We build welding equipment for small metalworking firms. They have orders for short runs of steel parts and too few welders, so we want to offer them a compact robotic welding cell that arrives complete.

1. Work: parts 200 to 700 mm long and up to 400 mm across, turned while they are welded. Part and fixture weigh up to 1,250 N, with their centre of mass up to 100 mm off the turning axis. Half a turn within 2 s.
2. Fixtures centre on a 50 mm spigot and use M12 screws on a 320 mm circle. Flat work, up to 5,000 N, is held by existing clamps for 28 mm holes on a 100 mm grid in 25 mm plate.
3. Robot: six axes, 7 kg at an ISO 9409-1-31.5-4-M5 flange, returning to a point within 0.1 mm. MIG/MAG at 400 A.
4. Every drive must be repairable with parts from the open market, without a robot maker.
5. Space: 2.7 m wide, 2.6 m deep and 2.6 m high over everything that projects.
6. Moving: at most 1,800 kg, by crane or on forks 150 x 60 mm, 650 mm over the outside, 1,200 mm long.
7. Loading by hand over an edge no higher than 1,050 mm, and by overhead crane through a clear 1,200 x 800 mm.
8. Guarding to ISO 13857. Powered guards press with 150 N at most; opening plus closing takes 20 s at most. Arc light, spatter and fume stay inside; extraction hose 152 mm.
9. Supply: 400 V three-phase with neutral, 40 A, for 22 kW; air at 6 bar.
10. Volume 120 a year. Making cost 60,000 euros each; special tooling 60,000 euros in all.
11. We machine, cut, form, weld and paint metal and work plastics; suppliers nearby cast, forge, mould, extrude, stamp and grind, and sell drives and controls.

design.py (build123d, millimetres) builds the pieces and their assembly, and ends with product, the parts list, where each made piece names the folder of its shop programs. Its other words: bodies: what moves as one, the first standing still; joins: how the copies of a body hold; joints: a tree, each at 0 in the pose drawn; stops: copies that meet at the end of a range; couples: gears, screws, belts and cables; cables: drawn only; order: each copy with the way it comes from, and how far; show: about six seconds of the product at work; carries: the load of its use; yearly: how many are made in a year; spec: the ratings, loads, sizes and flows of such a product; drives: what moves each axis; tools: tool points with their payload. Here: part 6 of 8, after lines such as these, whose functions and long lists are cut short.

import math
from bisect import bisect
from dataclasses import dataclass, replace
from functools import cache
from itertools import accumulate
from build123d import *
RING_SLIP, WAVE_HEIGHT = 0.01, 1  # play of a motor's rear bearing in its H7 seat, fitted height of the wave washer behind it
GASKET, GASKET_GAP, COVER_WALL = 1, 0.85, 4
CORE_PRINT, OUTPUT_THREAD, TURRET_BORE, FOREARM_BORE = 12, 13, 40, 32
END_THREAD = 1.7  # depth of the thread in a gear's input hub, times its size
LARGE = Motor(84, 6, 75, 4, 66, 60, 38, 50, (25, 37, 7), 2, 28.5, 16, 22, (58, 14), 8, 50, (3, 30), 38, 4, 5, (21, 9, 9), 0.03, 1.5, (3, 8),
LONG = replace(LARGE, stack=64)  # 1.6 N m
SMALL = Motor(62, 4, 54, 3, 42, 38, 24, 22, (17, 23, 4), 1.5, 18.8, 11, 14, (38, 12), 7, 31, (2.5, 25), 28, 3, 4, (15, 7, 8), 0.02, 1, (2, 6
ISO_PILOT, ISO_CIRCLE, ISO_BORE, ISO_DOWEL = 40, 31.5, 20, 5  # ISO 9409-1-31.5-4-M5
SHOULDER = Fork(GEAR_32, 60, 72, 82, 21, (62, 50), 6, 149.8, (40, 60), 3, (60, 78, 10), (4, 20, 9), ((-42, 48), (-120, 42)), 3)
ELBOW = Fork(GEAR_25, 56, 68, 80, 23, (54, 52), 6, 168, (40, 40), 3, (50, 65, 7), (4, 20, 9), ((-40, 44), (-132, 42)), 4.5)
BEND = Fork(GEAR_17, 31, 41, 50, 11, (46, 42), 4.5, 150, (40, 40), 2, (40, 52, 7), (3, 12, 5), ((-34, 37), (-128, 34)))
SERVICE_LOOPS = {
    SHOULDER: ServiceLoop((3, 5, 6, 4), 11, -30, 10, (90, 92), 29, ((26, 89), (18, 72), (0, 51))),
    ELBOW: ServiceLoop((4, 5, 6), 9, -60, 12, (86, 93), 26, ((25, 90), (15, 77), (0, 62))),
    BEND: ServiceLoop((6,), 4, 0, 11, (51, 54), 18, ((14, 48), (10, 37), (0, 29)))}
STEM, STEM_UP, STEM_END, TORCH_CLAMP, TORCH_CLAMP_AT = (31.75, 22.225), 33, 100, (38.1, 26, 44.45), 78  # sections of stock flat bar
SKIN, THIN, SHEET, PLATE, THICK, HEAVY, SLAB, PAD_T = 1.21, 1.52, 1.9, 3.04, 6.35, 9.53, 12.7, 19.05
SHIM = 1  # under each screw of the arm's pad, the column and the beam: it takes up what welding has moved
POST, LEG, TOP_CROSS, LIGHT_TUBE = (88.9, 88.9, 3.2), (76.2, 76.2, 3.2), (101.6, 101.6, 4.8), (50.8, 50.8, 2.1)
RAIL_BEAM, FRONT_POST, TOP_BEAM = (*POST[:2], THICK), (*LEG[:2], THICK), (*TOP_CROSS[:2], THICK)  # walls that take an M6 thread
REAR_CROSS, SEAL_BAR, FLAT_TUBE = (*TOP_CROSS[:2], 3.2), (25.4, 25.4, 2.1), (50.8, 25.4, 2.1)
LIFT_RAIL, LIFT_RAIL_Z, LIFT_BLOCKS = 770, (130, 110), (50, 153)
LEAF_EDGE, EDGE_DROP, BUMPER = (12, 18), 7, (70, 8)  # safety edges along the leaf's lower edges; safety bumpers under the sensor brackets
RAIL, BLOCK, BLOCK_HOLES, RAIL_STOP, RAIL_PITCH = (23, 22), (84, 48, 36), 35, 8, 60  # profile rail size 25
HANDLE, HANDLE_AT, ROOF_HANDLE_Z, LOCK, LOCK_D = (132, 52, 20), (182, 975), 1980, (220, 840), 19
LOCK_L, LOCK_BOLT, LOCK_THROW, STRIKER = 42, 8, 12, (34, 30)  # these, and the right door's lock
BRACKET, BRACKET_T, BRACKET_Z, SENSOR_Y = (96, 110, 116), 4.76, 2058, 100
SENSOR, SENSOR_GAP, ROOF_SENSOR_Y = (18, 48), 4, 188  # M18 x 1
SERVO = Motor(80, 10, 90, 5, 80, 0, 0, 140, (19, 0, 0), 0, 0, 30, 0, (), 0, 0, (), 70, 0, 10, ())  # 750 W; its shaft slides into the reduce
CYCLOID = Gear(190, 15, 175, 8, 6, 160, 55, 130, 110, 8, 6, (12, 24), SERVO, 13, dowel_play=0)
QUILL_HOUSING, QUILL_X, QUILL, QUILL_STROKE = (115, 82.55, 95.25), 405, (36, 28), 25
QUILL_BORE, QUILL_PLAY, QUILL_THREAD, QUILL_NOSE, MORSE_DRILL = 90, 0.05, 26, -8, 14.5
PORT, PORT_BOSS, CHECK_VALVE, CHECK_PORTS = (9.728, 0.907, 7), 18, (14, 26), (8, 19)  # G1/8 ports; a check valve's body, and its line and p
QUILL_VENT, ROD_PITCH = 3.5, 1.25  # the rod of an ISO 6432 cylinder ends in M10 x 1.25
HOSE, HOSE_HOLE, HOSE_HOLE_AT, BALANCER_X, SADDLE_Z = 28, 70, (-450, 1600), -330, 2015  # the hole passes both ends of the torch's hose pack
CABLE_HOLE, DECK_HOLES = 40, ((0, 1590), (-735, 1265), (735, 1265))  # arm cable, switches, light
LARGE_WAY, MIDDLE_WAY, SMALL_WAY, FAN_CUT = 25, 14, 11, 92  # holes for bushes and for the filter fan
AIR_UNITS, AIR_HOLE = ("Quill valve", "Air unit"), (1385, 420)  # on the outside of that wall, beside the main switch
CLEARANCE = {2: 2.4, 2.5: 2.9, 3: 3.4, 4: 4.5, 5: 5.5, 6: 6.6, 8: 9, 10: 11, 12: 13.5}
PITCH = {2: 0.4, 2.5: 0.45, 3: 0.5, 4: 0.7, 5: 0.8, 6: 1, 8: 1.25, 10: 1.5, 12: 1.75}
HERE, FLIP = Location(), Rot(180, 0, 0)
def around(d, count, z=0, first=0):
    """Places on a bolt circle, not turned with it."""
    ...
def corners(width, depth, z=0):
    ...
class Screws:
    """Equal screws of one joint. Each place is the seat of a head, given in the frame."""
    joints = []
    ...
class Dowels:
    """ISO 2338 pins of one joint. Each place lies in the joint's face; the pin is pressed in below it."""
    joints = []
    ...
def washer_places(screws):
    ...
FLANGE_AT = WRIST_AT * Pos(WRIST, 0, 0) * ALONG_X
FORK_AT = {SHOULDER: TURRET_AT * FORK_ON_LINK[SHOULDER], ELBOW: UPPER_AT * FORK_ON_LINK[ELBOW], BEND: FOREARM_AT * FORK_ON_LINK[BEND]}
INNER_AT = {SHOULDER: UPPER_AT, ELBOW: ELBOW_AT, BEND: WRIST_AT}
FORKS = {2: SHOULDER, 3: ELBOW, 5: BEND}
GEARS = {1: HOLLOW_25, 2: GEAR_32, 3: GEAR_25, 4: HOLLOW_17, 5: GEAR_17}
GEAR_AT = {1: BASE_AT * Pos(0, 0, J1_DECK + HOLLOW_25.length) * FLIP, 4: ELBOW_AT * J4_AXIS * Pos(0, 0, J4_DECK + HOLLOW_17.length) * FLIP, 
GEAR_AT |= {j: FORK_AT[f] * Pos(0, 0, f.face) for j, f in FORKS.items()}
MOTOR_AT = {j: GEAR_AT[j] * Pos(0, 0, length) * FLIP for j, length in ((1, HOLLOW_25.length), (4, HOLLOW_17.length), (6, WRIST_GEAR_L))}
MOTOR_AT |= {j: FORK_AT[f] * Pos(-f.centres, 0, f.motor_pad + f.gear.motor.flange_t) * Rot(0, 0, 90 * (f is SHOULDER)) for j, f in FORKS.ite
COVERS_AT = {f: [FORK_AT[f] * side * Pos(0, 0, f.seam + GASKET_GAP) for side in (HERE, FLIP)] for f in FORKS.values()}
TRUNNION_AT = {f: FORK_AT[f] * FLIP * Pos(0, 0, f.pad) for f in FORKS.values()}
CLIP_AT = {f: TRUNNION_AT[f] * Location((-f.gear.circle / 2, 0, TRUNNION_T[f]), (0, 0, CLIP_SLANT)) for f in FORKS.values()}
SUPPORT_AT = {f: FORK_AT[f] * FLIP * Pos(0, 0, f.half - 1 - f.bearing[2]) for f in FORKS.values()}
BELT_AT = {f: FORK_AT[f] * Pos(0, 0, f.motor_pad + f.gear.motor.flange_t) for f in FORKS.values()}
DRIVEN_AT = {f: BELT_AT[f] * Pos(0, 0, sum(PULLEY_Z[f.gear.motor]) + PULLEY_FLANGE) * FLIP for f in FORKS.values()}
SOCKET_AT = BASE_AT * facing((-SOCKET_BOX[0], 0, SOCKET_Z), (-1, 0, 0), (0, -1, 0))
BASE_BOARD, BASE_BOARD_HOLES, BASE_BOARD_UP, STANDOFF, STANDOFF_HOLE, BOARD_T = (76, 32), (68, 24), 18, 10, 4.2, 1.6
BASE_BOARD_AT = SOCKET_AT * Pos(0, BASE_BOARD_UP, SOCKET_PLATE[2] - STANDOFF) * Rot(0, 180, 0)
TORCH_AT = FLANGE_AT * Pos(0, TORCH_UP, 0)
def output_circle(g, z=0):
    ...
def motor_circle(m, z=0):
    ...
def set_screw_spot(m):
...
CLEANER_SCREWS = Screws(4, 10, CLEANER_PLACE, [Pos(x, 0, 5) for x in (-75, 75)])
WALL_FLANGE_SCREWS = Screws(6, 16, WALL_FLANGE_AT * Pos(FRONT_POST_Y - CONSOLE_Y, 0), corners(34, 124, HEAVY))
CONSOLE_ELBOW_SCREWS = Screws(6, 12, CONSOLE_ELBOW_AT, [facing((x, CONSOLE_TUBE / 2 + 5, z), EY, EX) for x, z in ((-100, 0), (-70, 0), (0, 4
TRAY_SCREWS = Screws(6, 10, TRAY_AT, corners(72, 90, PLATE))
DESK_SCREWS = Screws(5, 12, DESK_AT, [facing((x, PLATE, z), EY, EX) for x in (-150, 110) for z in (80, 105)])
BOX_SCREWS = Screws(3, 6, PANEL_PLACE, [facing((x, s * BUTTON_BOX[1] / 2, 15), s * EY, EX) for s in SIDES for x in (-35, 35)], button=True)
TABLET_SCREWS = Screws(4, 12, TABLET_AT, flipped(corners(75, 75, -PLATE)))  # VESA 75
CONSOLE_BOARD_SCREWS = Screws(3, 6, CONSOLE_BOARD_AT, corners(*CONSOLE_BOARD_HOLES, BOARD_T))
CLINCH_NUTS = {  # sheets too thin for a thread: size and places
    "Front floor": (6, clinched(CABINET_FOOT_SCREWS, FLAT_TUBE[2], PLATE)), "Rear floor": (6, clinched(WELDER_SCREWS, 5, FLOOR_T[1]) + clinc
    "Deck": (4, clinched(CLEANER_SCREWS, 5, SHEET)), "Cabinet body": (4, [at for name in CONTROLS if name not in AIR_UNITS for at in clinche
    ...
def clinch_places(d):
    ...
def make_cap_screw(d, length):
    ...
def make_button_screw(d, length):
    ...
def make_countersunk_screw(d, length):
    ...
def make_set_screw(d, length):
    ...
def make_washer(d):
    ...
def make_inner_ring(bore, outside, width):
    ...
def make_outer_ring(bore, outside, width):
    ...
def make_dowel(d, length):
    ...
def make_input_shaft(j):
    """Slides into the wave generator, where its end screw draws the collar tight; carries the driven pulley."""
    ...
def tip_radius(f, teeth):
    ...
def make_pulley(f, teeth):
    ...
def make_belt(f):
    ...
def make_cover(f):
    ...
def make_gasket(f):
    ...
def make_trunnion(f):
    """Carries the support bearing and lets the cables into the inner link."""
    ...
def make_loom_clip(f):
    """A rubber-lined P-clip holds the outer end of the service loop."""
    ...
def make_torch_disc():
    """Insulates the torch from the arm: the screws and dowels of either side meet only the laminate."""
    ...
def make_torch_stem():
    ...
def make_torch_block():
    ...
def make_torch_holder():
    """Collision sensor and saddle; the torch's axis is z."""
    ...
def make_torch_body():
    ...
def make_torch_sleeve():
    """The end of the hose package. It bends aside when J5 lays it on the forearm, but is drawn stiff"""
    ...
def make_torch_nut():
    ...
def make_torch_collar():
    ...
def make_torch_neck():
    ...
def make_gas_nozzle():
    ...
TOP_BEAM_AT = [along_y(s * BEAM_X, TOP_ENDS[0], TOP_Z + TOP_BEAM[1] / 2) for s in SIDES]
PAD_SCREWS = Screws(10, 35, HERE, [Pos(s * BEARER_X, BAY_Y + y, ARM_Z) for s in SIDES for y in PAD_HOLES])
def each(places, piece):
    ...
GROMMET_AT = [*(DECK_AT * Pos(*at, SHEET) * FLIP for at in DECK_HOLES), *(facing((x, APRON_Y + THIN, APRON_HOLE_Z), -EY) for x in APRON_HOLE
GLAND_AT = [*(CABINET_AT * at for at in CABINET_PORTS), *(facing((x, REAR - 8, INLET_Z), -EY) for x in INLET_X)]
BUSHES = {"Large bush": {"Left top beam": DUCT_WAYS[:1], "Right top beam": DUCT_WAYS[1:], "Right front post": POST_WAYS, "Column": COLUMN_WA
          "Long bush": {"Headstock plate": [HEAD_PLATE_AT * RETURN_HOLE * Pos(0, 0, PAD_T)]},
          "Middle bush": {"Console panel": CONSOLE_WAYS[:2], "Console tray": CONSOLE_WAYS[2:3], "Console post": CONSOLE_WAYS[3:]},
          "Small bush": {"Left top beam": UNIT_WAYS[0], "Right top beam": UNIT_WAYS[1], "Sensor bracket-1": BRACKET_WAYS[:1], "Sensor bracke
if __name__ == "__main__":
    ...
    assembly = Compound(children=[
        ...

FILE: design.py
        *each([at * Pos(0, 0, -(GASKET + GASKET_GAP) / 2) for at in COVERS_AT[ELBOW]], make_gasket(ELBOW)),  # J3 gasket
        TRUNNION_AT[ELBOW] * make_trunnion(ELBOW),  # J3 trunnion-1
        CLIP_AT[ELBOW] * make_loom_clip(ELBOW),  # J3 loom clip-1
        SUPPORT_AT[ELBOW] * make_inner_ring(*ELBOW.bearing),  # J3 bearing inner-1
        SUPPORT_AT[ELBOW] * make_outer_ring(*ELBOW.bearing),  # J3 bearing outer-1
        GEAR_AT[3] * make_input_shaft(3),  # J3 input shaft-1
        BELT_AT[ELBOW] * make_belt(ELBOW),  # J3 belt-1
        *each(COVERS_AT[BEND], make_cover(BEND)),  # J5 cover
        *each([at * Pos(0, 0, -(GASKET + GASKET_GAP) / 2) for at in COVERS_AT[BEND]], make_gasket(BEND)),  # J5 gasket
        TRUNNION_AT[BEND] * make_trunnion(BEND),  # J5 trunnion-1
        CLIP_AT[BEND] * make_loom_clip(BEND),  # J5 loom clip-1
        SUPPORT_AT[BEND] * make_inner_ring(*BEND.bearing),  # J5 bearing inner-1
        SUPPORT_AT[BEND] * make_outer_ring(*BEND.bearing),  # J5 bearing outer-1
        GEAR_AT[5] * make_input_shaft(5),  # J5 input shaft-1
        BELT_AT[BEND] * make_belt(BEND),  # J5 belt-1
        *each([MOTOR_AT[2], MOTOR_AT[3], DRIVEN_AT[ELBOW]], make_pulley(ELBOW, ELBOW.teeth[0])),  # Pulley 40T
        DRIVEN_AT[SHOULDER] * make_pulley(SHOULDER, SHOULDER.teeth[1]),  # Pulley 60T-1
        *each([MOTOR_AT[5], DRIVEN_AT[BEND]], make_pulley(BEND, BEND.teeth[0])),  # Wrist pulley 40T
        FLANGE_AT * around(ISO_CIRCLE, 1, -5, 90)[0] * make_dowel(ISO_DOWEL, 10),  # Flange dowel-1
        FLANGE_AT * make_torch_disc(),  # Torch disc-1
        *each(washer_places(DISC_SCREWS) + washer_places(STEM_SCREWS), make_washer(5)),  # Large washer M5
        STEM_AT * make_torch_stem(),  # Torch stem-1
        TORCH_CLAMP_PLACE * make_torch_block(),  # Torch block-1
        TORCH_AT * make_torch_holder(),  # Torch holder-1
        TORCH_AT * make_torch_body(),  # Torch body-1
        TORCH_AT * make_torch_sleeve(),  # Hose sleeve-1
        TORCH_AT * make_torch_nut(),  # Torch nut-1
        TORCH_AT * make_torch_collar(),  # Torch collar-1
        TORCH_AT * make_torch_neck(),  # Torch neck-1
        TORCH_AT * make_gas_nozzle(),  # Gas nozzle-1

        *each(Screws.all_of("Button screw M3x6"), make_button_screw(3, 6)),  # Button screw M3x6
        *each(Screws.all_of("Button screw M4x6"), make_button_screw(4, 6)),  # Button screw M4x6
        *each(Screws.all_of("Button screw M4x8"), make_button_screw(4, 8)),  # Button screw M4x8
        *each(Screws.all_of("Button screw M4x10"), make_button_screw(4, 10)),  # Button screw M4x10
        *each(Screws.all_of("Button screw M5x8"), make_button_screw(5, 8)),  # Button screw M5x8
        *each(Screws.all_of("Button screw M6x10"), make_button_screw(6, 10)),  # Button screw M6x10

        *each(Screws.all_of("Button screw M6x12"), make_button_screw(6, 12)),  # Button screw M6x12
        *each(Screws.all_of("Button screw M6x16"), make_button_screw(6, 16)),  # Button screw M6x16
        *each(Screws.all_of("Button screw M8x25"), make_button_screw(8, 25)),  # Button screw M8x25
        *each(Screws.all_of("Cap screw M2.5x25"), make_cap_screw(2.5, 25)),  # Cap screw M2.5x25
        *each(Screws.all_of("Cap screw M3x6"), make_cap_screw(3, 6)),  # Cap screw M3x6
        *each(Screws.all_of("Cap screw M3x8"), make_cap_screw(3, 8)),  # Cap screw M3x8
        *each(Screws.all_of("Cap screw M3x10"), make_cap_screw(3, 10)),  # Cap screw M3x10
        *each(Screws.all_of("Cap screw M3x12"), make_cap_screw(3, 12)),  # Cap screw M3x12
        *each(Screws.all_of("Cap screw M3x20"), make_cap_screw(3, 20)),  # Cap screw M3x20
        *each(Screws.all_of("Cap screw M3x30"), make_cap_screw(3, 30)),  # Cap screw M3x30
        *each(Screws.all_of("Cap screw M4x8"), make_cap_screw(4, 8)),  # Cap screw M4x8
        *each(Screws.all_of("Cap screw M4x10"), make_cap_screw(4, 10)),  # Cap screw M4x10
        *each(Screws.all_of("Cap screw M4x12"), make_cap_screw(4, 12)),  # Cap screw M4x12
        *each(Screws.all_of("Cap screw M4x16"), make_cap_screw(4, 16)),  # Cap screw M4x16
        *each(Screws.all_of("Cap screw M4x20"), make_cap_screw(4, 20)),  # Cap screw M4x20
        *each(Screws.all_of("Cap screw M4x25"), make_cap_screw(4, 25)),  # Cap screw M4x25
        *each(Screws.all_of("Cap screw M5x12"), make_cap_screw(5, 12)),  # Cap screw M5x12
        *each(Screws.all_of("Cap screw M5x16"), make_cap_screw(5, 16)),  # Cap screw M5x16
        *each(Screws.all_of("Cap screw M5x20"), make_cap_screw(5, 20)),  # Cap screw M5x20
        *each(Screws.all_of("Cap screw M5x25"), make_cap_screw(5, 25)),  # Cap screw M5x25
        *each(Screws.all_of("Cap screw M5x30"), make_cap_screw(5, 30)),  # Cap screw M5x30
        *each(Screws.all_of("Cap screw M5x55"), make_cap_screw(5, 55)),  # Cap screw M5x55
        *each(Screws.all_of("Cap screw M6x10"), make_cap_screw(6, 10)),  # Cap screw M6x10
        *each(Screws.all_of("Cap screw M6x12"), make_cap_screw(6, 12)),  # Cap screw M6x12
        *each(Screws.all_of("Cap screw M6x16"), make_cap_screw(6, 16)),  # Cap screw M6x16
        *each(Screws.all_of("Cap screw M6x20"), make_cap_screw(6, 20)),  # Cap screw M6x20
        *each(Screws.all_of("Cap screw M6x25"), make_cap_screw(6, 25)),  # Cap screw M6x25
        *each(Screws.all_of("Cap screw M6x50"), make_cap_screw(6, 50)),  # Cap screw M6x50
        *each(Screws.all_of("Cap screw M6x80"), make_cap_screw(6, 80)),  # Cap screw M6x80
        *each(Screws.all_of("Cap screw M8x16"), make_cap_screw(8, 16)),  # Cap screw M8x16
        *each(Screws.all_of("Cap screw M8x30"), make_cap_screw(8, 30)),  # Cap screw M8x30
        *each(Screws.all_of("Cap screw M10x20"), make_cap_screw(10, 20)),  # Cap screw M10x20
        *each(Screws.all_of("Cap screw M10x25"), make_cap_screw(10, 25)),  # Cap screw M10x25
        *each(Screws.all_of("Cap screw M10x30"), make_cap_screw(10, 30)),  # Cap screw M10x30
        *each(Screws.all_of("Cap screw M10x35"), make_cap_screw(10, 35)),  # Cap screw M10x35
        *each(Screws.all_of("Cap screw M12x25"), make_cap_screw(12, 25)),  # Cap screw M12x25
        *each(Screws.all_of("Cap screw M12x35"), make_cap_screw(12, 35)),  # Cap screw M12x35
        *each(Screws.all_of("Countersunk screw M2x6"), make_countersunk_screw(2, 6)),  # Countersunk screw M2x6
        *each(Screws.all_of("Countersunk screw M3x8"), make_countersunk_screw(3, 8)),  # Countersunk screw M3x8
        *each(Screws.all_of("Countersunk screw M6x16"), make_countersunk_screw(6, 16)),  # Countersunk screw M6x16
        *each(Screws.all_of("Set screw M3x3"), make_set_screw(3, 3)),  # Set screw M3x3
        *each(Screws.all_of("Set screw M4x5"), make_set_screw(4, 5)),  # Set screw M4x5
        *each(Dowels.all_of("Dowel 4x8"), make_dowel(4, 8)),  # Dowel 4x8
        *each(Dowels.all_of("Dowel 4x12"), make_dowel(4, 12)),  # Dowel 4x12
        *each(Dowels.all_of("Dowel 4x40"), make_dowel(4, 40)),  # Dowel 4x40
        *each(Dowels.all_of("Dowel 5x14"), make_dowel(5, 14)),  # Dowel 5x14
        *each(Dowels.all_of("Dowel 6x14"), make_dowel(6, 14)),  # Dowel 6x14
        *each(Dowels.all_of("Dowel 8x20"), make_dowel(8, 20)),  # Dowel 8x20
        *each(Dowels.all_of("Dowel 10x24"), make_dowel(10, 24)),  # Dowel 10x24
        *each(Dowels.all_of("Ceramic dowel 12x24"), make_dowel(12, 24)),  # Ceramic dowel 12x24
    ])

# ---------------------------------------------------------------- what is made and bought
RED, BLACK, GREY, LIGHT, YELLOW, DARK = "#d3202a paint", "#1b1b1d paint", "#b4b2ac paint", "#d2d2d0 paint", "#e2de1e paint", "#3a3a3c paint"
S235, DC01, ALU, CAST, C45 = "mild steel S235", "steel DC01", "aluminium 6061-T6", "aluminium A356", "steel C45"
pieces, bodies, joins = {}, {"frame": []}, []


def made(material, finish, *names, **more):
    for name in names:
        pieces[name] = {"folder": name.lower().replace(" ", "_"), "material": material, "finish": finish, **more}


def bought(what, parts):
    """parts: name -> (finish, grams, threads...)"""
    for name, (finish, grams, *threads) in parts.items():
        pieces[name] = {"bought": what, "finish": finish, "grams": grams, **({"threads": sum(threads, [])} if threads else {})}
        if "rubber" in finish:
            pieces[name]["material"] = "rubber NBR"


def thread(places, d, z0, z1, male=False, pitch=None):
    return [{"male": male, "d": d, "pitch": pitch or PITCH[d], "from": xyz(at, 0, 0, z0), "to": xyz(at, 0, 0, z1)} for at in places]


def xyz(frame, x=0, y=0, z=0):
    return [round(v, 4) for v in (frame * Pos(x, y, z)).position]


def way(frame, x=0, y=0, z=1):
    return [round(v, 7) for v in ((frame * Pos(x, y, z)).position - frame.position).normalized()]


made(S235, GREY, "Side beam", "Runner", "Skid", "Skid cap", "Cross member", "Floor bearer", "Corner plate")
made(S235, BLACK, "Post", "Left front post", "Right front post", "Table leg", "Leg cap", "Rail beam", "Deck beam", "Deck bearer", "Left top beam", "Right top beam", "Top cross beam",
     "Rear cross beam", "Arm pad", "Pad bar", "Fume spigot", "Feeder post", "Lift shelf", "Rope lug", "Lock striker", "Sensor bracket", "Bracket gusset", "Leaf stile", "Nut bar", "Leaf bar", "Roof runner",
     "Roof arm drop", "Roof arm knee", "Roof arm root", "Roof arm foot", "Carriage arm", "Cabinet foot", "Corner strip", "Catch tab")
made(DC01, BLACK, "Deck", "Side wall", "Bay wall", "Upper rear wall", "Lower rear wall", "Apron", "Rear roof", "Leaf sheet", "Console tray", "Console cheek", "Console panel",
     "Side sill", "Front sill", "Rear sill", "Rod guard", "Front header")
made("galvanised steel DX51D", "zinc steel", "Spatter tray")
made(DC01, DARK, "Front floor", "Rear floor", "Button box")
made(DC01, RED, "Front door", "Left door", "Right door", "Roof", "Roof side", "Roof front", "Headstock shell", "Headstock lid", "Headstock cover")
made(S235, RED, "Window frame", "Left door doubler", "Right door doubler", "Door stile", "Door tongue")
made(DC01, GREY, "Cabinet body", "Cabinet side", "Cabinet door")
made(S235, RED, "Column foot", "Column", "Column cap", "Column gusset", "Headstock plate", "Beam pad", "Carriage", "Carriage cheek", "Carriage plate", "Carriage rib", "Carriage end", "Quill retainer")
made(S235, "#626264 paint", "Beam flange", "Beam", "Beam cap")
made(S235, LIGHT, "Console flange", "Console beam", "Console post", "Console cap")
made("structural steel S355", "#6a6868 oiled steel", "Table top", "Table side", "Table rib", "Table pad")
made("PC", "#787878 plastic", "Filter pane")
made("phenolic laminate", "brown plastic", "Insulator", "Tail insulator")
made("phenolic laminate", LIGHT, "Torch disc")
made(C45, "bright steel", "Faceplate", "Quill", "Large rotor shaft", "Small rotor shaft", "J2 input shaft", "J3 input shaft", "J5 input shaft")
made("stainless steel 304", "stainless steel", "J1 guard tube", "J4 guard tube")
made(ALU, "aluminium", "Seal bar", "Packing block", "Tailstock body", "Quill housing", "Torch stem", "Socket plate", "Large motor housing", "Small motor housing",
     "Large end shield", "Small end shield", "J2 trunnion", "J3 trunnion", "J5 trunnion")
made(ALU, RED, "Torch block")
made(CAST, DARK, "Arm base")
made(CAST, YELLOW, "Turret", "Upper arm", "Elbow", "Forearm", "Wrist", "J2 cover", "J3 cover", "J5 cover")
made("rubber NBR", "black rubber", "J2 gasket", "J3 gasket", "J5 gasket")
made("FR4", "green", "Brake board", "Console board")
made(ALU, "aluminium", "Long motor housing")
made(C45, "bright steel", "Long rotor shaft")
pieces["Quill housing"]["threads"] = thread([HERE], 22, QUILL_HOUSING[0], QUILL_BORE, pitch=1.5)
pieces["Right top beam"]["threads"] = thread([TOP_BEAM_AT[1].inverse() * SENSOR_NUT_AT[2]], SENSOR[0], 0, -TOP_BEAM[2], pitch=1)

for joint in Screws.joints:
    pieces[joint.name] = {"bought": joint.standard, **({"finish": "zinc steel"} if "Button" in joint.name else {})}
for joint in Dowels.joints:
    pieces[joint.name] = {"bought": f"ISO2338 {joint.size:g}x{joint.length:g}"}
for joint in (WINDOW_SCREWS[0], SIDE_DOOR_SCREWS[0], SPOT_SCREWS[0], DOOR_SCREWS):
    pieces[joint.name]["finish"] = RED
pieces |= {name: {"bought": what} for name, what in (("Standoff", f"STANDOFF M3x{STANDOFF}"), ("Flange dowel", "ISO2338 5x10"), ("Clinch nut M4", "CLINCH M4"), ("Clinch nut M6", "CLINCH M6"),
                                                     ("Earth stud", "STUD M6x16"), ("Earth nut", "ISO4032 M6"), ("Rope nut", "ISO4032 M6"))}
bought("crimp ring lug M6 for 10 mm2", {"Ring lug": ("copper", 4)})
bought("crimp cable lug M10 for 70 mm2", {"Return lug": ("copper", 45)})
bought("shoulder bush M8 of glass-epoxy G10, collar 24", {"Insulating bush": ("green plastic", 2)})
bought("dowel pin 12 m6 x 24 of zirconia", {FACE_DOWELS.name: ("white ceramic", 16)})
bought("blanking cap of silicone for a 26 hole", {"Screw cap": ("grey rubber", 2)})
pieces["Screw cap"]["material"] = "silicone"
bought("shoulder bush M6 of glass-epoxy G10", {"Tail bush": ("green plastic", 1)})
bought("stop buffer 20 x 12 of polyurethane on a steel bush", {"Stop buffer": ("black plastic", 10)})
for size, m, rating, holds, grams in (("Large", LARGE, "400 W 1.27 N m, up to 8000 rpm", 2, (565, 110, 230, 25, 45, 12, 0.7)), ("Small", SMALL, "100 W 0.24 N m, up to 9500 rpm", 0.4, (75, 20, 70, 8, 15, 4, 0.3))):
    bought(f"cable bush for a {m.tail + 2} hole", {f"{size} lead bush": ("black rubber", 0.2)})
    bought(f"split wave spring washer that clings in a {m.bearing[1]} bore, free height {m.wave[0]:g}, {m.wave[1]} N at {WAVE_HEIGHT:g}", {f"{size} wave washer": ("steel", grams[6])})
    bought(f"frameless servo motor {m.stator} x {m.stack}, 230 V {rating}", {f"{size} stator": ("copper", grams[0]), f"{size} magnet ring": ("nickel", grams[1])})
    bought(f"spring-applied brake {m.brake[0]}, 24 V, {holds} N m", {f"{size} brake": ("blackened steel", grams[2]), f"{size} brake disc": ("steel", grams[3])})
    bought(f"absolute multi-turn safety encoder {m.brake[0]} without battery, hollow shaft, 5 V, with keyed hybrid socket and plug", {
        f"{size} encoder": ("#b3201c plastic", grams[4]), f"{size} encoder disc": ("steel", grams[5]), f"{size} motor plug": ("black plastic", 3)})
bought(f"frameless servo motor {LONG.stator} x {LONG.stack}, 230 V 500 W 1.6 N m, up to 8000 rpm", {"Long stator": ("copper", 725), "Long magnet ring": ("nickel", 140)})
pieces |= {f"Large bearing {part}": {"bought": "BEARING 6805"} for part in ("inner", "outer")}
bought("ball bearing 6703-2Z", {"Small bearing inner": ("steel", 1.5), "Small bearing outer": ("steel", 2.5)})
GEAR_NAMES = {1: "Hollow gear 25", 2: "Gear 32", 3: "Gear 25", 4: "Hollow gear 17", 5: "Gear 17"}
for j, kind, grams in ((1, "top hat", (850, 555, 75, 12)), (2, "built-in long cup", (980, 720, 500, 14)), (3, "built-in long cup", (690, 420, 260, 10)),
                       (4, "top hat", (370, 190, 30, 6)), (5, "flat", (250, 136, 24, 6))):
    g, name = GEARS[j], GEAR_NAMES[j]
    bought(f"strain wave reducer size {name[-2:]}, {kind} type, 100:1, oil-filled, sealed at input and output, with input bearings and crossed roller output"
           + ", on its own hardened and sealed hollow shaft" * bool(g.hollow), {
        f"{name} case": ("blackened steel", grams[0], *([thread(motor_circle(g.motor, g.length), g.motor.screw, 0, -2 * g.motor.screw)] if g.hollow else [])),
        f"{name} flexspline": ("steel", grams[1], thread(output_circle(g), g.out_screw, 0, OUTPUT_THREAD)),
        f"{name} wave generator": ("steel", grams[2], *([] if g.hollow else [thread([Pos(0, 0, hub_floor(g))], g.motor.end_screw[0], 0, -END_THREAD * g.motor.end_screw[0])])),
        f"{name} seal": ("black rubber", grams[3]), f"{name} input seal": ("black rubber", 3), **({f"{name} tube seal": ("black rubber", 2)} if g.hollow else {})})
bought("sealed strain wave reducer size 17, 50:1, with ISO 9409-1 flange", {
    "Wrist gear case": ("blackened steel", 250), "Tool flange": ("steel", 170, thread(around(ISO_CIRCLE, 4, 0, 45), 5, 0, OUTPUT_THREAD)), "Wrist wave generator": ("steel", 30)})
for j, f in FORKS.items():
    size, *grams = {60: (6812, 40, 65, 4), 50: (6810, 20, 32, 3), 40: (6808, 13, 21, 1)}[f.bearing[0]]
    bought(f"ball bearing {size}-2RS", {f"J{j} bearing inner": ("steel", grams[0]), f"J{j} bearing outer": ("steel", grams[1])})
    bought(f"timing belt {f.pitch}M, {round(2 * f.centres + f.pitch * sum(f.teeth) / 2)} long", {f"J{j} belt": ("black rubber", 8)})
    bought(f"cushioned steel P-clip for a cable bundle of {SERVICE_LOOPS[f].bundle}, {clip_width(f):g} wide, hole {CLEARANCE[f.gear.screw]}", {f"J{j} loom clip": ("zinc steel", grams[2])})
for name, f, teeth, grams in (("Pulley 40T", ELBOW, 40, 20), ("Pulley 60T", SHOULDER, 60, 62), ("Wrist pulley 40T", BEND, 40, 6)):
    m = f.gear.motor
    bought(f"timing pulley {f.pitch}M, {teeth} teeth, with one flange, tapped for a set screw", {
        name: ("aluminium", grams, thread([set_screw_spot(m)], m.set_screw[0], tip_radius(f, teeth) - m.flat - m.set_screw[1], -m.set_screw[1]))})
for j in TUBE_END_AT:
    bought(f"flared end bush of PA6 for a {GEARS[j].hollow:g} tube", {f"J{j} tube bush": ("white plastic", 1)})
for d, grams in ((5, 1.2), (8, 6)):
    bought(f"large washer M{d}, ISO 7093", {f"Large washer M{d}": ("zinc steel", grams)})
for d, grams in ((10, 5), (12, 7)):
    bought(f"laminated steel shim washer {CLEARANCE[d]:g} x {3 * d} x {SHIM}, in peelable layers of 0.05", {f"Shim M{d}": ("stainless steel", grams)})
bought("blanking plug 62", {"Turret plug": ("yellow rubber", 12)})
bought("blanking plug 50", {"Forearm plug": ("yellow rubber", 8)})
bought("rectangular connector size 10 B with keyed inserts: 24 power contacts 400 V 10 A and 30 signal contacts", {"Arm socket": ("#8c8c8c paint", 170), "Arm plug": ("#8c8c8c paint", 260)})
bought(f"grommet for a {CABLE_HOLE} hole", {"Grommet": ("black rubber", 5)})
bought(f"split grommet for a {HOSE_HOLE} hole", {"Hose grommet": ("black rubber", 10)})
bought("spring balancer 1 to 2 kg, rope 1.6 m, with hose saddle", {"Hose balancer": ("black plastic", 700)})
bought("magnetic catch 50 N", {"Roof catch": ("black plastic", 45)})
for name, span, grams in (("Door safety edge", DOOR_FOOT, 80), ("Leaf safety edge", LEAF_FOOT, 70), ("Door notch edge", NOTCH_SPAN, 200), ("Leaf notch edge", NOTCH_SPAN, 220)):
    bought(f"self-adhesive safety edge {span[1] - span[0]:.0f} long, with its own battery and radio transmitter", {name: ("red rubber", grams)})
bought(f"self-adhesive safety bumper {BRACKET[0]} x {BUMPER[0]}, with its own battery and radio transmitter", {"Safety bumper": ("black rubber", 50)})
bought("rope anchor M6 with a two-channel load cell, 1 kN, 24 V", {"Rope sensor": ("stainless steel", 90, thread([HERE], 6, 0, -15, male=True))})
bought("self-retracting fall arrester for loads to 50 kg, line 0.8 m, locks at 0.5 m/s", {"Fall arrester": ("zinc steel", 800, thread([HERE], 8, 0, -13))})
for name, hole, grams in (("Long bush", CABLE_HOLE, 5), ("Large bush", LARGE_WAY, 2), ("Middle bush", MIDDLE_WAY, 0.5), ("Small bush", SMALL_WAY, 0.2)):
    bought(f"cable bush for a {hole} hole", {name: ("black rubber", grams)})
bought("multi-hole cable gland M40 x 1.5 with strain relief", {"Cable gland": ("black plastic", 45, thread([HERE], CABLE_HOLE, 0, 9, True, 1.5))})
bought("gland nut M40 x 1.5", {"Gland nut": ("black plastic", 5, thread([HERE], CABLE_HOLE, 0, 5, pitch=1.5))})
bought("liquid-cooled MIG/MAG robot torch 400 A with collision sensor", {
    "Torch holder": ("#77787a paint", 600, thread(TORCH_SCREWS.seen_from(TORCH_AT), 5, -STEM[1] - TORCH_CLAMP[1], -TORCH_SCREWS.length - 4)), "Torch body": (LIGHT, 650),
    "Hose sleeve": ("#4c4c4e plastic", 400), "Torch nut": ("#77787a plastic", 60), "Torch collar": ("brass", 80), "Torch neck": ("stainless steel", 220), "Gas nozzle": ("copper", 130)})
bought("cycloidal reducer 121:1, 400 N m, with output bearings", {
    "Cycloid case": ("blackened steel", 4300, thread(motor_circle(SERVO, CYCLOID.length), 5, 0, -CYCLOID.back)),
    "Cycloid output": ("steel", 3800, thread(output_circle(CYCLOID), 8, 0, OUTPUT_THREAD)), "Cycloid input": ("steel", 700), "Cycloid seal": ("black rubber", 30)})
bought("servo motor 230 V 750 W 2.4 N m with brake and absolute encoder", {"Positioner motor": (BLACK, 2400), "Positioner rotor": ("steel", 800)})
bought("earth brush 400 A in a sprung, insulated holder", {"Earth brush": ("copper", 600)})
bought("adjustable clamp lever M10", {"Clamp lever": ("#8c8c8c paint", 130, thread([HERE], 10, 0, 17, male=True))})
bought("live centre, Morse taper 2, with forcing nut", {"Live centre": ("steel", 170), "Centre point": ("steel", 50), "Forcing nut": ("blackened steel", 25)})

bought("air cylinder ISO 6432, bore 25, stroke 25, 6 bar", {
    "Air cylinder": ("stainless steel", 230, thread([HERE], 22, QUILL_HOUSING[0], QUILL_HOUSING[0] - 20, True, 1.5), thread(PORT_AT, PORT[0], 0, -PORT[2], pitch=PORT[1])),
    "Piston rod": ("steel", 80, thread([HERE], 10, QUILL_BORE, QUILL_BORE - 16, True, ROD_PITCH))})
bought("pilot-operated check valve G1/8, 6 bar, with a tee for 4 mm tube", {"Check valve": ("nickel", 25, thread([HERE], PORT[0], 0, 1 - PORT[2], True, PORT[1]))})
bought("profile rail guide size 25 with end stops", {
    **{name: ("steel", round(3.2 * length)) for name, length in (("Upper rail", UPPER_RAIL), ("Lower rail", LOWER_RAIL), ("Roof rail", ROOF_RAIL), ("Lift rail", LIFT_RAIL), ("Carriage rail", GUIDE_L))},
    "Rail block": ("steel", 480, thread(corners(BLOCK_HOLES, BLOCK_HOLES, BLOCK[2]), 6, 0, -12))})
bought("electric cylinder 400 W with brake, 1500 N, stroke 567", {
    "Lift cylinder": ("aluminium", 5200), "Lift rod": ("steel", 1300, thread([Pos(0, 0, LEAF_BAR_Z - LIFT_AT.position.Z)], 10, 0, -20))})
bought("ball-bearing rope pulley block 88", {"Rope sheave": ("zinc steel", 450, thread([HERE], 8, 0, -13))})
bought("bow handle 132", {"Bow handle": ("black plastic", 90, thread([Pos(0, y * HANDLE[0] / 2) for y in SIDES], 6, 0, 14))})
bought("push lock M19 x 1 for sliding doors, with key", {"Door lock": ("chrome", 55, thread([HERE], LOCK_D, 0, -LOCK_L, True, 1)), "Lock bolt": ("chrome", 45)})
bought("flat nut M19 x 1", {"Lock nut": ("zinc steel", 6, thread([HERE], LOCK_D, 0, 4, pitch=1))})
bought("inductive safety sensor M18 x 1, 24 V, range 8", {"Safety sensor": ("stainless steel", 55, thread([HERE], SENSOR[0], 0, SENSOR[1] - 6, True, 1))})
bought("flat nut M18 x 1", {"Sensor nut": ("stainless steel", 7, thread([HERE], SENSOR[0], 0, 4, pitch=1))})
bought("weld-on lifting point 1.5 t with a folding ring that its own spring holds", {"Lifting eye": ("#c850c0 paint", 110), "Lifting ring": ("#c850c0 paint", 170)})
pieces["Lifting eye"]["material"] = "structural steel S355"
bought("coded safety switch 24 V, two channels, range 20", {"Safety switch": ("yellow plastic", 60)})
bought("coded tag for a safety switch", {"Switch tag": ("yellow plastic", 30)})
bought("LED beacon 24 V 3 W", {"Beacon": ("#bdbdbd plastic", 260, thread([HERE], 12, 0, -10, male=True))})
bought("LED strip light 24 V 12 W", {"Strip light": ("white plastic", 520)})
bought("arc camera 24 V 6 W", {"Arc camera": ("aluminium", 800)})
bought("7-axis servo amplifier 230 V 3 kW with motion controller, safe stop, safe position limits and brake outputs of 5 A", {"Servo amplifier": (DARK, 9000)})
bought("servo amplifier 230 V 400 W with safe torque off, safely limited speed and brake output", {"Door drive": (DARK, 1200)})
bought("safety controller 24 V, PL d, with inputs for load cells, mode key and enabling switch, and receiver for radio safety edges", {"Safety controller": ("yellow plastic", 700)})
bought("power supply 230 V to 24 V 20 A, current-limited", {"Power supply": ("aluminium", 1500)})
bought("safety contactor 230 V 25 A, coil 24 V", {"Contactor": ("grey plastic", 600)})
bought("safety contactor 230 V 9 A, coil 24 V", {"Door contactor": ("grey plastic", 350)})
bought("safety contactor 400 V 32 A, three-pole, coil 24 V", {"Welder contactor": ("grey plastic", 700)})
bought("fuse terminals 24 V on a rail: 10 A, 6 A and 1 A", {"Fuse terminals": ("grey plastic", 120)})
bought("air unit with lockable shut-off, filter, regulator 6 bar and safety dump valve 24 V", {"Air unit": ("aluminium", 700)})
bought("enclosed main switch 400 V 40 A, lockable", {"Main switch": ("grey plastic", 550, thread(MAIN_SWITCH_SCREWS.local, 4, -THIN, -MAIN_SWITCH_SCREWS.length - 3))})
bought("circuit breakers 400 V on a rail with N and PE terminals: 25 A three-pole, 16 A and twice 6 A", {"Breakers": ("grey plastic", 800)})
bought("filter fan 24 V 4 W, 25 m3/h, for a 92 x 92 opening", {"Filter fan": ("grey plastic", 180)})
bought("outlet filter for a 92 x 92 opening", {"Outlet filter": ("grey plastic", 50)})
bought("5/3 solenoid valve 24 V, 6 bar, spring-centred to exhaust, with throttled exhausts", {"Quill valve": ("aluminium", 250)})
bought("MIG/MAG power source 400 V 400 A on its cooler", {"Cooler": (LIGHT, 18000), "Power source": (RED, 36000), "Welder panel": ("#505052 plastic", 500)})
bought("MIG/MAG feeder unit 60 V", {
    "Wire feeder": (RED, 5000, thread(FEEDER_SCREWS.local, 6, -LIGHT_TUBE[2], -FEEDER_SCREWS.length - 4)), "Feeder inlet": ("#505052 plastic", 400), "Feeder outlet": ("#505052 plastic", 500)})
bought("braked spool stand with a 15 kg wire spool", {"Spool stand": (DARK, 2200), "Wire spool": ("copper", 15500)})
bought("electric torch cleaner 24 V 120 W", {"Torch cleaner": (DARK, 5500)})
bought("support arm elbow for tube 82.5", {"Console elbow": ("#55524e paint", 1400)})
for name, what, finish in (("Stop button", "emergency stop button", "#e02860 plastic"), ("Key switch", "key switch", "#55555a plastic"), ("White button", "lit push button, white", "white plastic"),
                           ("Red button", "lit push button, red", "#d8405a plastic"), ("Green button", "lit push button, green", "#6ccf8a plastic"), ("Yellow button", "lit push button, yellow", "#c8d050 plastic")):
    bought(f"{what}, 22 mm, 24 V", {name: (finish, 35, thread([HERE], 22, 0, -16, True, 1))})
bought("ring nut M22 x 1", {"Button nut": ("black plastic", 3, thread([HERE], 22, -SHEET, -SHEET - 7, pitch=1))})
bought("charging cradle and radio base station 24 V for a teach pendant", {"Pendant cradle": ("#4a4a4c plastic", 500, thread(TABLET_SCREWS.local, 4, -PLATE, -TABLET_SCREWS.length - 3))})
bought("cordless tablet teach pendant with safe radio link, stop button and three-position enabling switch", {
    "Pendant": ("#4a4a4c plastic", 1100), "Pendant screen": ("#0a0af0 plastic", 100), "Pendant stop": ("red plastic", 20), "Enabling switch": ("yellow plastic", 20)})
bought("two-hand control desk 24 V with stop button", {
    "Two-hand desk": ("#242424 plastic", 2800, thread(DESK_SCREWS.local, 5, -PLATE, -DESK_SCREWS.length - 4)), "Desk stop": ("red plastic", 20), "Desk lamp": ("green plastic", 10), "Desk button": ("grey plastic", 10)})


# ---------------------------------------------------------------- order of assembly
def copies(name, *numbers):
    return [f"{name}-{k}" for k in numbers or (1,)]


def put(body, direction, *names, travel=None):
    """One step. A name stands for its first copy; a (body, name) pair belongs to another body."""
    owned = [(item if isinstance(item, tuple) else (body, item)) for item in names]
    owned = [(owner, name if name.rpartition("-")[2].isdigit() else name + "-1") for owner, name in owned]
    for owner, name in owned:
        bodies.setdefault(owner, []).append(name)
    return [{"put": [name for _, name in owned], "from": list(direction), "travel": travel or TRAVEL}]


def screwed(body, *joints, away=lambda at: ()):
    """One step for each direction from which the screws of a joint come. away: the further moves that lead out of the cell."""
    steps = []
    for joint in joints:
        by_way = {}
        for name, at in zip(joint.copies, joint.places):
            by_way.setdefault((tuple(way(at)), away(at.position)), []).append(name)
        for (direction, moves), names in by_way.items():
            step, = put(body, direction, *names, travel=joint.length + 2)
            steps.append({"put": names, "path": [[v * step["travel"] for v in direction], *map(list, moves)]} if moves else step)
    return steps


def led_in(name, *moves):
    """A piece or a group that can't come in straight; the moves lead from its place outward."""
    return [{"put": [name], "path": [list(move) for move in moves]}]


def lowered(name, steps):
    """A group that is carried in from the front, and set down on its dowels."""
    return [{"group": name, "steps": steps}] + led_in("@" + name, (0, 0, 15), (0, -TRAVEL, 0))


def pinned(body, host, dowels):
    join("press", host, *dowels.copies)
    return put(body, way(dowels.places[0]), *dowels.copies, travel=dowels.length)


def group(name, direction, steps, travel=None):
    return [{"group": name, "steps": steps}, {"put": ["@" + name], "from": list(direction), "travel": travel or TRAVEL}]


def join(kind, first, *others):
    joins.extend([name if name.rpartition("-")[2].isdigit() else name + "-1" for name in (first, other)] + [kind] for other in others)


def weld_on(body, direction, name, *to):
    join("weld", name, *to)
    return put(body, direction, name)


TRAVEL = 2500
FRONT, BACK, ABOVE, BELOW, OUT = (0, -1, 0), (0, 1, 0), (0, 0, 1), (0, 0, -1), {1: (-1, 0, 0), 2: (1, 0, 0)}
LEFT, RIGHT, HAND = OUT[1], OUT[2], {1: "Left", 2: "Right"}
LINK = {0: "frame", 1: "turret", 2: "upper arm", 3: "elbow", 4: "forearm", 5: "wrist", 6: "flange"}
CASTING = {0: "Arm base", 1: "Turret", 2: "Upper arm", 3: "Elbow", 4: "Forearm", 5: "Wrist"}


def clinched_into(sheet, body="frame"):
    """The sheet, and the nuts that are pressed into it before it is welded."""
    d, places = CLINCH_NUTS[sheet]
    by_way = {}
    for k, at in enumerate(clinch_places(d), 1):
        if any(at is place for place in places):
            by_way.setdefault(tuple(way(at)), []).append(f"Clinch nut M{d}-{k}")
    steps = put(body, ABOVE, sheet)
    for direction, nuts in by_way.items():
        join("press", sheet, *nuts)
        steps += put(body, direction, *nuts, travel=6)
    return steps


def welded_with_nuts(direction, sheet, *to, more=()):
    join("weld", sheet, *to)
    return group(sheet.lower(), direction, clinched_into(sheet) + list(more))


def earth_stud(k, sheet):
    join("press", sheet, f"Earth stud-{k}")
    return put("frame", way(EARTH_AT[k - 1], z=-1), f"Earth stud-{k}", travel=20)


def earth_lug(k):
    return put("frame", way(EARTH_AT[k - 1]), f"Ring lug-{k}", travel=20) + put("frame", way(EARTH_AT[k - 1]), f"Earth nut-{k}", travel=20)


def bushed(*hosts):
    steps = []
    for name, holders in BUSHES.items():
        for k, (host, at) in enumerate(((host, at) for host, places in holders.items() for at in places), 1):
            if host in hosts:
                join("press", host, f"{name}-{k}")
                steps += put("frame", way(at), f"{name}-{k}", travel=12)
    return steps


def glanded(*numbers):
    inward = GLAND_AT[numbers[0] - 1]
    return put("frame", way(inward, z=-1), *copies("Cable gland", *numbers), travel=20) + put("frame", way(inward), *copies("Gland nut", *numbers), travel=20)


def frame_steps():
    """MAG welds in a jig; the sheets are stitch welded."""
    steps = put("frame", ABOVE, *copies("Skid", 1, 2, 3))
    for k in (1, 2, 3):
        steps += weld_on("frame", FRONT, f"Skid cap-{k}", f"Skid-{k}") + weld_on("frame", ABOVE, f"Cross member-{k}", *copies("Skid", 1, 2, 3))
        steps += weld_on("frame", ABOVE, f"Floor bearer-{k}", *copies("Skid", 1, 2, 3))
    steps += weld_on("frame", ABOVE, "Lift shelf", "Skid-2")
    for k, hand in HAND.items():
        beam = f"Side beam-{k}"
        steps += weld_on("frame", OUT[k], beam, *copies("Cross member", 1, 2, 3), *copies("Floor bearer", 1, 2, 3)) + weld_on("frame", ABOVE, f"Corner plate-{k}", beam)
        steps += weld_on("frame", ABOVE, f"{hand} front post", beam) + weld_on("frame", FRONT, f"Rope lug-{k}", f"{hand} front post")
        for n in (2 * k - 1, 2 * k):
            steps += weld_on("frame", OUT[k], f"Runner-{n}", beam) + weld_on("frame", ABOVE, f"Post-{n}", beam)
            steps += weld_on("frame", ABOVE, f"Table leg-{n}", f"Cross member-{2 - n % 2}") + weld_on("frame", ABOVE, f"Leg cap-{n}", f"Table leg-{n}")
        steps += weld_on("frame", OUT[k], f"Rail beam-{k}", *copies("Post", 2 * k - 1, 2 * k))
    steps += welded_with_nuts(ABOVE, "Front floor", *copies("Cross member", 1, 2), more=earth_stud(3, "Front floor"))
    steps += welded_with_nuts(ABOVE, "Rear floor", *copies("Cross member", 2, 3), *copies("Floor bearer", 1, 2, 3))
    steps += weld_on("frame", FRONT, "Front sill", *copies("Table leg", 1, 3)) + weld_on("frame", BACK, "Rear sill", *copies("Table leg", 2, 4))
    steps += weld_on("frame", LEFT, "Feeder post", "Side beam-1")
    for k in (1, 2):
        steps += weld_on("frame", ABOVE, f"Deck beam-{k}", *copies("Post", k, k + 2))
    for k in (1, 2):
        join("weld", f"Deck bearer-{k}", *copies("Deck beam", 1, 2))
        steps += group(f"deck bearer {k}", ABOVE, put("frame", ABOVE, f"Deck bearer-{k}") + weld_on("frame", FRONT, f"Pad bar-{k}", f"Deck bearer-{k}"))
    steps += welded_with_nuts(ABOVE, "Deck", *copies("Deck beam", 1, 2))
    for k, hand in HAND.items():
        beam, bracket = f"{hand} top beam", f"Sensor bracket-{k}"
        steps += weld_on("frame", ABOVE, beam, *copies("Post", 2 * k - 1, 2 * k)) + weld_on("frame", FRONT, bracket, beam)
        steps += weld_on("frame", FRONT, f"Bracket gusset-{2 * k - 1}", bracket) + weld_on("frame", FRONT, f"Bracket gusset-{2 * k}", bracket)
        steps += weld_on("frame", OUT[k], f"Side wall-{k}", *copies("Post", 2 * k - 1, 2 * k)) + put("frame", ABOVE, f"Lifting eye-{k}", (f"{hand.lower()} ring", f"Lifting ring-{k}"))
        join("weld", f"Lifting eye-{k}", beam)
    for beam in ("Top cross beam", "Rear cross beam", "Front header"):
        steps += weld_on("frame", ABOVE, beam, "Left top beam", "Right top beam")
    steps += welded_with_nuts(RIGHT, "Bay wall", *copies("Post", 3, 4)) + weld_on("frame", FRONT, "Apron", *copies("Post", 1, 3))
    for k, hand in HAND.items():
        steps += weld_on("frame", OUT[k], f"Side sill-{k}", f"{hand} front post", f"Post-{2 * k - 1}") + weld_on("frame", OUT[k], f"Lock striker-{k}", f"{hand} front post")
    for wall in ("Lower rear wall", "Upper rear wall"):
        steps += weld_on("frame", BACK, wall, *copies("Post", 2, 4))
    return steps + weld_on("frame", BACK, "Fume spigot", "Upper rear wall") + weld_on("frame", ABOVE, "Rear roof", "Top cross beam", "Rear cross beam")


def grommeted(wall, *numbers):
    join("snap", wall, *copies("Grommet", *numbers))
    return put("frame", way(GROMMET_AT[numbers[0] - 1], z=-1), *copies("Grommet", *numbers), travel=20)


def grommet_steps():
    join("snap", "Deck", "Hose grommet")
    steps = grommeted("Deck", 1, 2, 3) + put("frame", ABOVE, "Hose grommet", travel=20) + grommeted("Apron", 4, 5) + grommeted("Bay wall", 6) + glanded(6, 7)
    for name in AIR_UNITS:
        steps += put("frame", RIGHT, name) + screwed("frame", CONTROL_SCREWS[name])
    steps += bushed("Left top beam", "Right top beam", "Right front post", *copies("Sensor bracket", 1, 2)) + earth_lug(3) + put("frame", LEFT, "Main switch") + screwed("frame", MAIN_SWITCH_SCREWS)
    bodies["frame"].append("Hose balancer-1")
    return steps + led_in("Hose balancer-1", (0, 10, 0), (0, 0, -200), (0, -TRAVEL, 0)) + screwed("frame", BALANCER_SCREWS)


def table_steps():
    steps = put("frame", ABOVE, "Table top")
    for k in (1, 2):
        steps += weld_on("frame", BELOW, f"Table side-{k}", "Table top")
    for k in (1, 2, 3):
        steps += weld_on("frame", BELOW, f"Table rib-{k}", "Table top", *copies("Table side", 1, 2))
    for k in (1, 2, 3, 4):
        steps += weld_on("frame", BELOW, f"Table pad-{k}", f"Table side-{2 - k % 2}", f"Table rib-{(k + 1) // 2}")
    steps = group("table", FRONT, steps + pinned("frame", "Table top", COLUMN_DOWELS)) + screwed("frame", TABLE_SCREWS, away=lambda at: ((0, 0, -40), (0, -TRAVEL, 0)))
    join("rests", "Spatter tray", "Front sill", "Rear sill")
    bodies["frame"].append("Return lug-1")
    through_bay = ((0, 120, 0), (-TRAVEL, 0, 0))
    return steps + led_in("Return lug-1", *through_bay) + screwed("frame", RETURN_SCREW, away=lambda at: through_bay) + put("frame", RIGHT, "Spatter tray")


def equipment_steps():
    cabinet = clinched_into("Cabinet body") + earth_stud(1, "Cabinet body")
    for k, direction in ((1, BACK), (2, FRONT)):
        cabinet += welded_with_nuts(direction, f"Cabinet side-{k}", "Cabinet body") + weld_on("frame", BELOW, f"Cabinet foot-{k}", "Cabinet body")
    join("snap", "Cabinet side-1", "Outlet filter")
    join("snap", "Cabinet side-2", "Filter fan")
    cabinet += glanded(1, 2, 3, 4, 5) + earth_lug(1)
    for name, screws in CONTROL_SCREWS.items():
        if name not in AIR_UNITS:
            cabinet += put("frame", LEFT, name) + screwed("frame", screws)
    cabinet += put("frame", BACK, "Outlet filter") + put("frame", FRONT, "Filter fan")
    cabinet += group("cabinet door", LEFT, put("frame", LEFT, "Cabinet door") + earth_stud(2, "Cabinet door") + earth_lug(2)) + screwed("frame", CABINET_DOOR_SCREWS)
    spool = copies("Spool stand") + copies("Wire spool")
    bodies["frame"] += spool
    return ([{"put": spool, "path": [[0, 0, 10], [0, -TRAVEL, 0]]}] + screwed("frame", SPOOL_SCREWS)
            + put("frame", LEFT, "Wire feeder", "Feeder inlet", "Feeder outlet") + screwed("frame", FEEDER_SCREWS, away=lambda at: ((LIGHT_TUBE[0], 0, 0), (0, -300, 0), (-TRAVEL, 0, 0)))
            + put("frame", LEFT, "Cooler", "Power source", "Welder panel") + screwed("frame", WELDER_SCREWS)
            + group("cabinet", LEFT, cabinet) + screwed("frame", CABINET_FOOT_SCREWS, away=lambda at: ((0, 0, FLAT_TUBE[1]), (-TRAVEL, 0, 0)))
            + put("frame", FRONT, "Torch cleaner") + screwed("frame", CLEANER_SCREWS))


def motor_part(j, name):
    if j in (2, 3) and name in ("motor housing", "stator", "magnet ring", "rotor shaft"):
        return f"Long {name}-1" if j == 2 else f"Large {name}-2"
    return f"{'Large' if j < 4 else 'Small'} {name}-{(j - 1) % 3 + 1}"


def motor_steps(j):
    """Everything goes in from the rear. Stator, magnets and code disc are bonded, end shield, brake and encoder screwed, the rest is pressed.
    The end shield, with the wave washer in it, slides over the rear bearing."""
    link, rotor, rear = LINK[j - 1], f"J{j} rotor", way(MOTOR_AT[j], z=-1)
    part = {name: motor_part(j, name) for name in ("motor housing", "stator", "magnet ring", "rotor shaft", "wave washer", "end shield", "lead bush", "brake", "brake disc", "encoder", "encoder disc", "motor plug")}
    size, first = part["brake"].split()[0], 2 * ((j - 1) % 3) + 1
    inner, outer = (copies(f"{size} bearing {kind}", first, first + 1) for kind in ("inner", "outer"))
    join("press", part["motor housing"], outer[0])
    join("press", part["end shield"], part["wave washer"], part["lead bush"])
    join("press", part["rotor shaft"], *inner, part["brake disc"])
    join("glue", part["motor housing"], part["stator"])
    join("glue", part["rotor shaft"], part["magnet ring"], part["encoder disc"])
    return (put(link, rear, part["motor housing"]) + put(link, rear, outer[0], (rotor, inner[0])) + put(link, rear, part["stator"], (rotor, part["magnet ring"]))
            + put(rotor, rear, part["rotor shaft"]) + put(link, rear, outer[1], (rotor, inner[1]))
            + group(f"J{j} end shield", rear, put(link, rear, part["end shield"]) + put(link, way(MOTOR_AT[j]), part["wave washer"]))
            + screwed(link, SHIELD_SCREWS[j]) + put(link, rear, part["lead bush"])
            + put(link, rear, part["brake"], (rotor, part["brake disc"])) + put(link, rear, part["encoder"], part["motor plug"], (rotor, part["encoder disc"])) + screwed(link, REAR_SCREWS[j]))


def gear_part(j, name):
    return f"{GEAR_NAMES[j]} {name}-1" if j in GEARS else {"case": "Wrist gear case-1", "flexspline": "Tool flange-1", "wave generator": "Wrist wave generator-1"}[name]


def input_body(j):
    return f"J{j} input" if j in FORKS else f"J{j} rotor"


def gear_step(j, direction):
    """The unit stays sealed. Its input hub slides onto the shaft, so no force goes through a bearing."""
    seals = [gear_part(j, "seal"), gear_part(j, "input seal")] if j in GEARS else []
    turning = [(input_body(j), gear_part(j, name)) for name in ["wave generator"] + ["tube seal"] * (j in GEARS and j not in FORKS)]
    return put(LINK[j - 1], direction, gear_part(j, "case"), *seals, (LINK[j], gear_part(j, "flexspline")), *turning)


def dowelled_link(j):
    """The dowels are pressed into the bare casting, over an anvil that stands behind its web through the hatch or the support bearing's seat."""
    return put(LINK[j], ABOVE, CASTING[j]) + pinned(LINK[j], CASTING[j], OUTPUT_DOWELS[j])

def inline_steps(j):
    """J1 and J4: motor and gear go in as one, and the next link is screwed on from inside."""
    outer, inner, out = LINK[j - 1], LINK[j], way(GEAR_AT[j], z=-1)
    join("glue", motor_part(j, "rotor shaft"), gear_part(j, "wave generator"))  # a removable retaining compound; the flat drives
    join("press", f"J{j} guard tube", gear_part(j, "flexspline"), f"J{j} tube bush")
    drive = motor_steps(j) + gear_step(j, out) + screwed(outer, MOTOR_SCREWS[j]) + put(inner, way(GEAR_AT[j]), f"J{j} guard tube") + put(inner, way(GEAR_AT[j]), f"J{j} tube bush")
    link = dowelled_link(j)
    if j == 1:
        link += put(inner, BELOW, "Stop buffer") + screwed(inner, BUFFER_SCREW)
    plug = f"{CASTING[j]} plug"
    join("press", plug, CASTING[j])
    return (group(f"J{j} drive", out, drive) + screwed(outer, CASE_SCREWS[j]) + group(inner, out, link) + screwed(inner, OUTPUT_SCREWS[j]) + put(inner, out, plug, travel=8))


PULLEYS = {2: ("Pulley 40T-1", "Pulley 60T-1"), 3: ("Pulley 40T-2", "Pulley 40T-3"), 5: ("Wrist pulley 40T-1", "Wrist pulley 40T-2")}


def fork_steps(j):
    """The gear goes through one cheek; its output is screwed through the other, before the trunnion closes it. The motor is drawn off to tension the belt."""
    f, outer, inner = FORKS[j], LINK[j - 1], LINK[j]
    near, far = way(FORK_AT[f]), way(FORK_AT[f], z=-1)
    join("press", f"J{j} trunnion", f"J{j} bearing inner")
    join("press", CASTING[j], f"J{j} bearing outer")
    steps = group(inner, way(INNER_AT[f], 1, 0, 0), dowelled_link(j)) + gear_step(j, near) + screwed(outer, CASE_SCREWS[j]) + screwed(inner, OUTPUT_SCREWS[j])
    trunnion = put(outer, far, f"J{j} trunnion") + put(inner, near, f"J{j} bearing outer", (outer, f"J{j} bearing inner"))
    steps += group(f"J{j} support", far, trunnion) + put(outer, far, f"J{j} loom clip") + screwed(outer, TRUNNION_SCREWS[f])
    steps += group(f"J{j} motor", near, motor_steps(j)) + screwed(outer, MOTOR_SCREWS[j]) + put(input_body(j), near, f"J{j} input shaft") + screwed(input_body(j), END_SCREWS[j])
    locked = [put(body, way(screw.places[0]), *screw.copies, travel=25) for body, screw in zip((f"J{j} rotor", input_body(j)), SET_SCREWS[j])]
    steps += put(f"J{j} rotor", near, PULLEYS[j][0]) + locked[0] + put(outer, near, f"J{j} belt") + put(input_body(j), near, PULLEYS[j][1]) + locked[1]
    for k, direction in ((1, near), (2, far)):
        steps += put(outer, direction, f"J{j} gasket-{k}") + put(outer, direction, f"J{j} cover-{k}") + screwed(outer, COVER_SCREWS[f][k - 1])
    return steps


def arm_steps():
    behind, out, up = way(SOCKET_AT), way(FLANGE_AT), way(FLANGE_AT, 0, 1, 0)
    join("press", "Socket plate", *copies("Standoff", 5, 6, 7, 8))
    join("glue", motor_part(6, "rotor shaft"), gear_part(6, "wave generator"))  # a removable retaining compound; the flat drives
    join("press", "Tool flange", "Flange dowel")
    socket = (put("frame", behind, "Socket plate") + put("frame", behind, *copies("Standoff", 5, 6, 7, 8)) + put("frame", behind, "Arm socket", "Arm plug") + screwed("frame", RECEPTACLE_SCREWS)
              + put("frame", way(BASE_BOARD_AT), "Brake board") + screwed("frame", BASE_BOARD_SCREWS))
    mount = put("flange", out, "Torch disc") + pinned("flange", "Torch disc", STEM_DOWELS) + put("flange", out, "Torch stem")
    mount += put("flange", way(FLANGE_AT, z=-1), *copies("Large washer M5", 5, 6)) + screwed("flange", STEM_SCREWS) + put("flange", out, *copies("Large washer M5", 1, 2, 3, 4))
    steps = put("frame", ABOVE, "Arm base") + group("socket plate", behind, socket) + screwed("frame", SOCKET_SCREWS)
    steps += inline_steps(1) + fork_steps(2) + fork_steps(3) + inline_steps(4) + fork_steps(5)
    steps += group("J6 motor", out, motor_steps(6)) + gear_step(6, out) + screwed("wrist", CASE_SCREWS[6])
    steps += put("flange", out, "Flange dowel") + group("torch mount", out, mount) + screwed("flange", DISC_SCREWS)
    steps += group("torch block", up, put("flange", up, "Torch block") + pinned("flange", "Torch block", TORCH_DOWELS))
    steps += put("flange", up, "Torch holder", "Torch body", "Hose sleeve", "Torch nut", "Torch collar", "Torch neck", "Gas nozzle") + screwed("flange", TORCH_SCREWS)
    pad = put("frame", FRONT, *copies("Shim M10", 1, 2, 3, 4)) + group("arm pad", FRONT, put("frame", ABOVE, "Arm pad") + pinned("frame", "Arm pad", BASE_DOWELS)) + screwed("frame", PAD_SCREWS)
    return pad + lowered("arm", steps) + screwed("frame", FOOT_SCREWS, away=lambda at: ((at.X, 0, 0), (0, -TRAVEL, 0)))
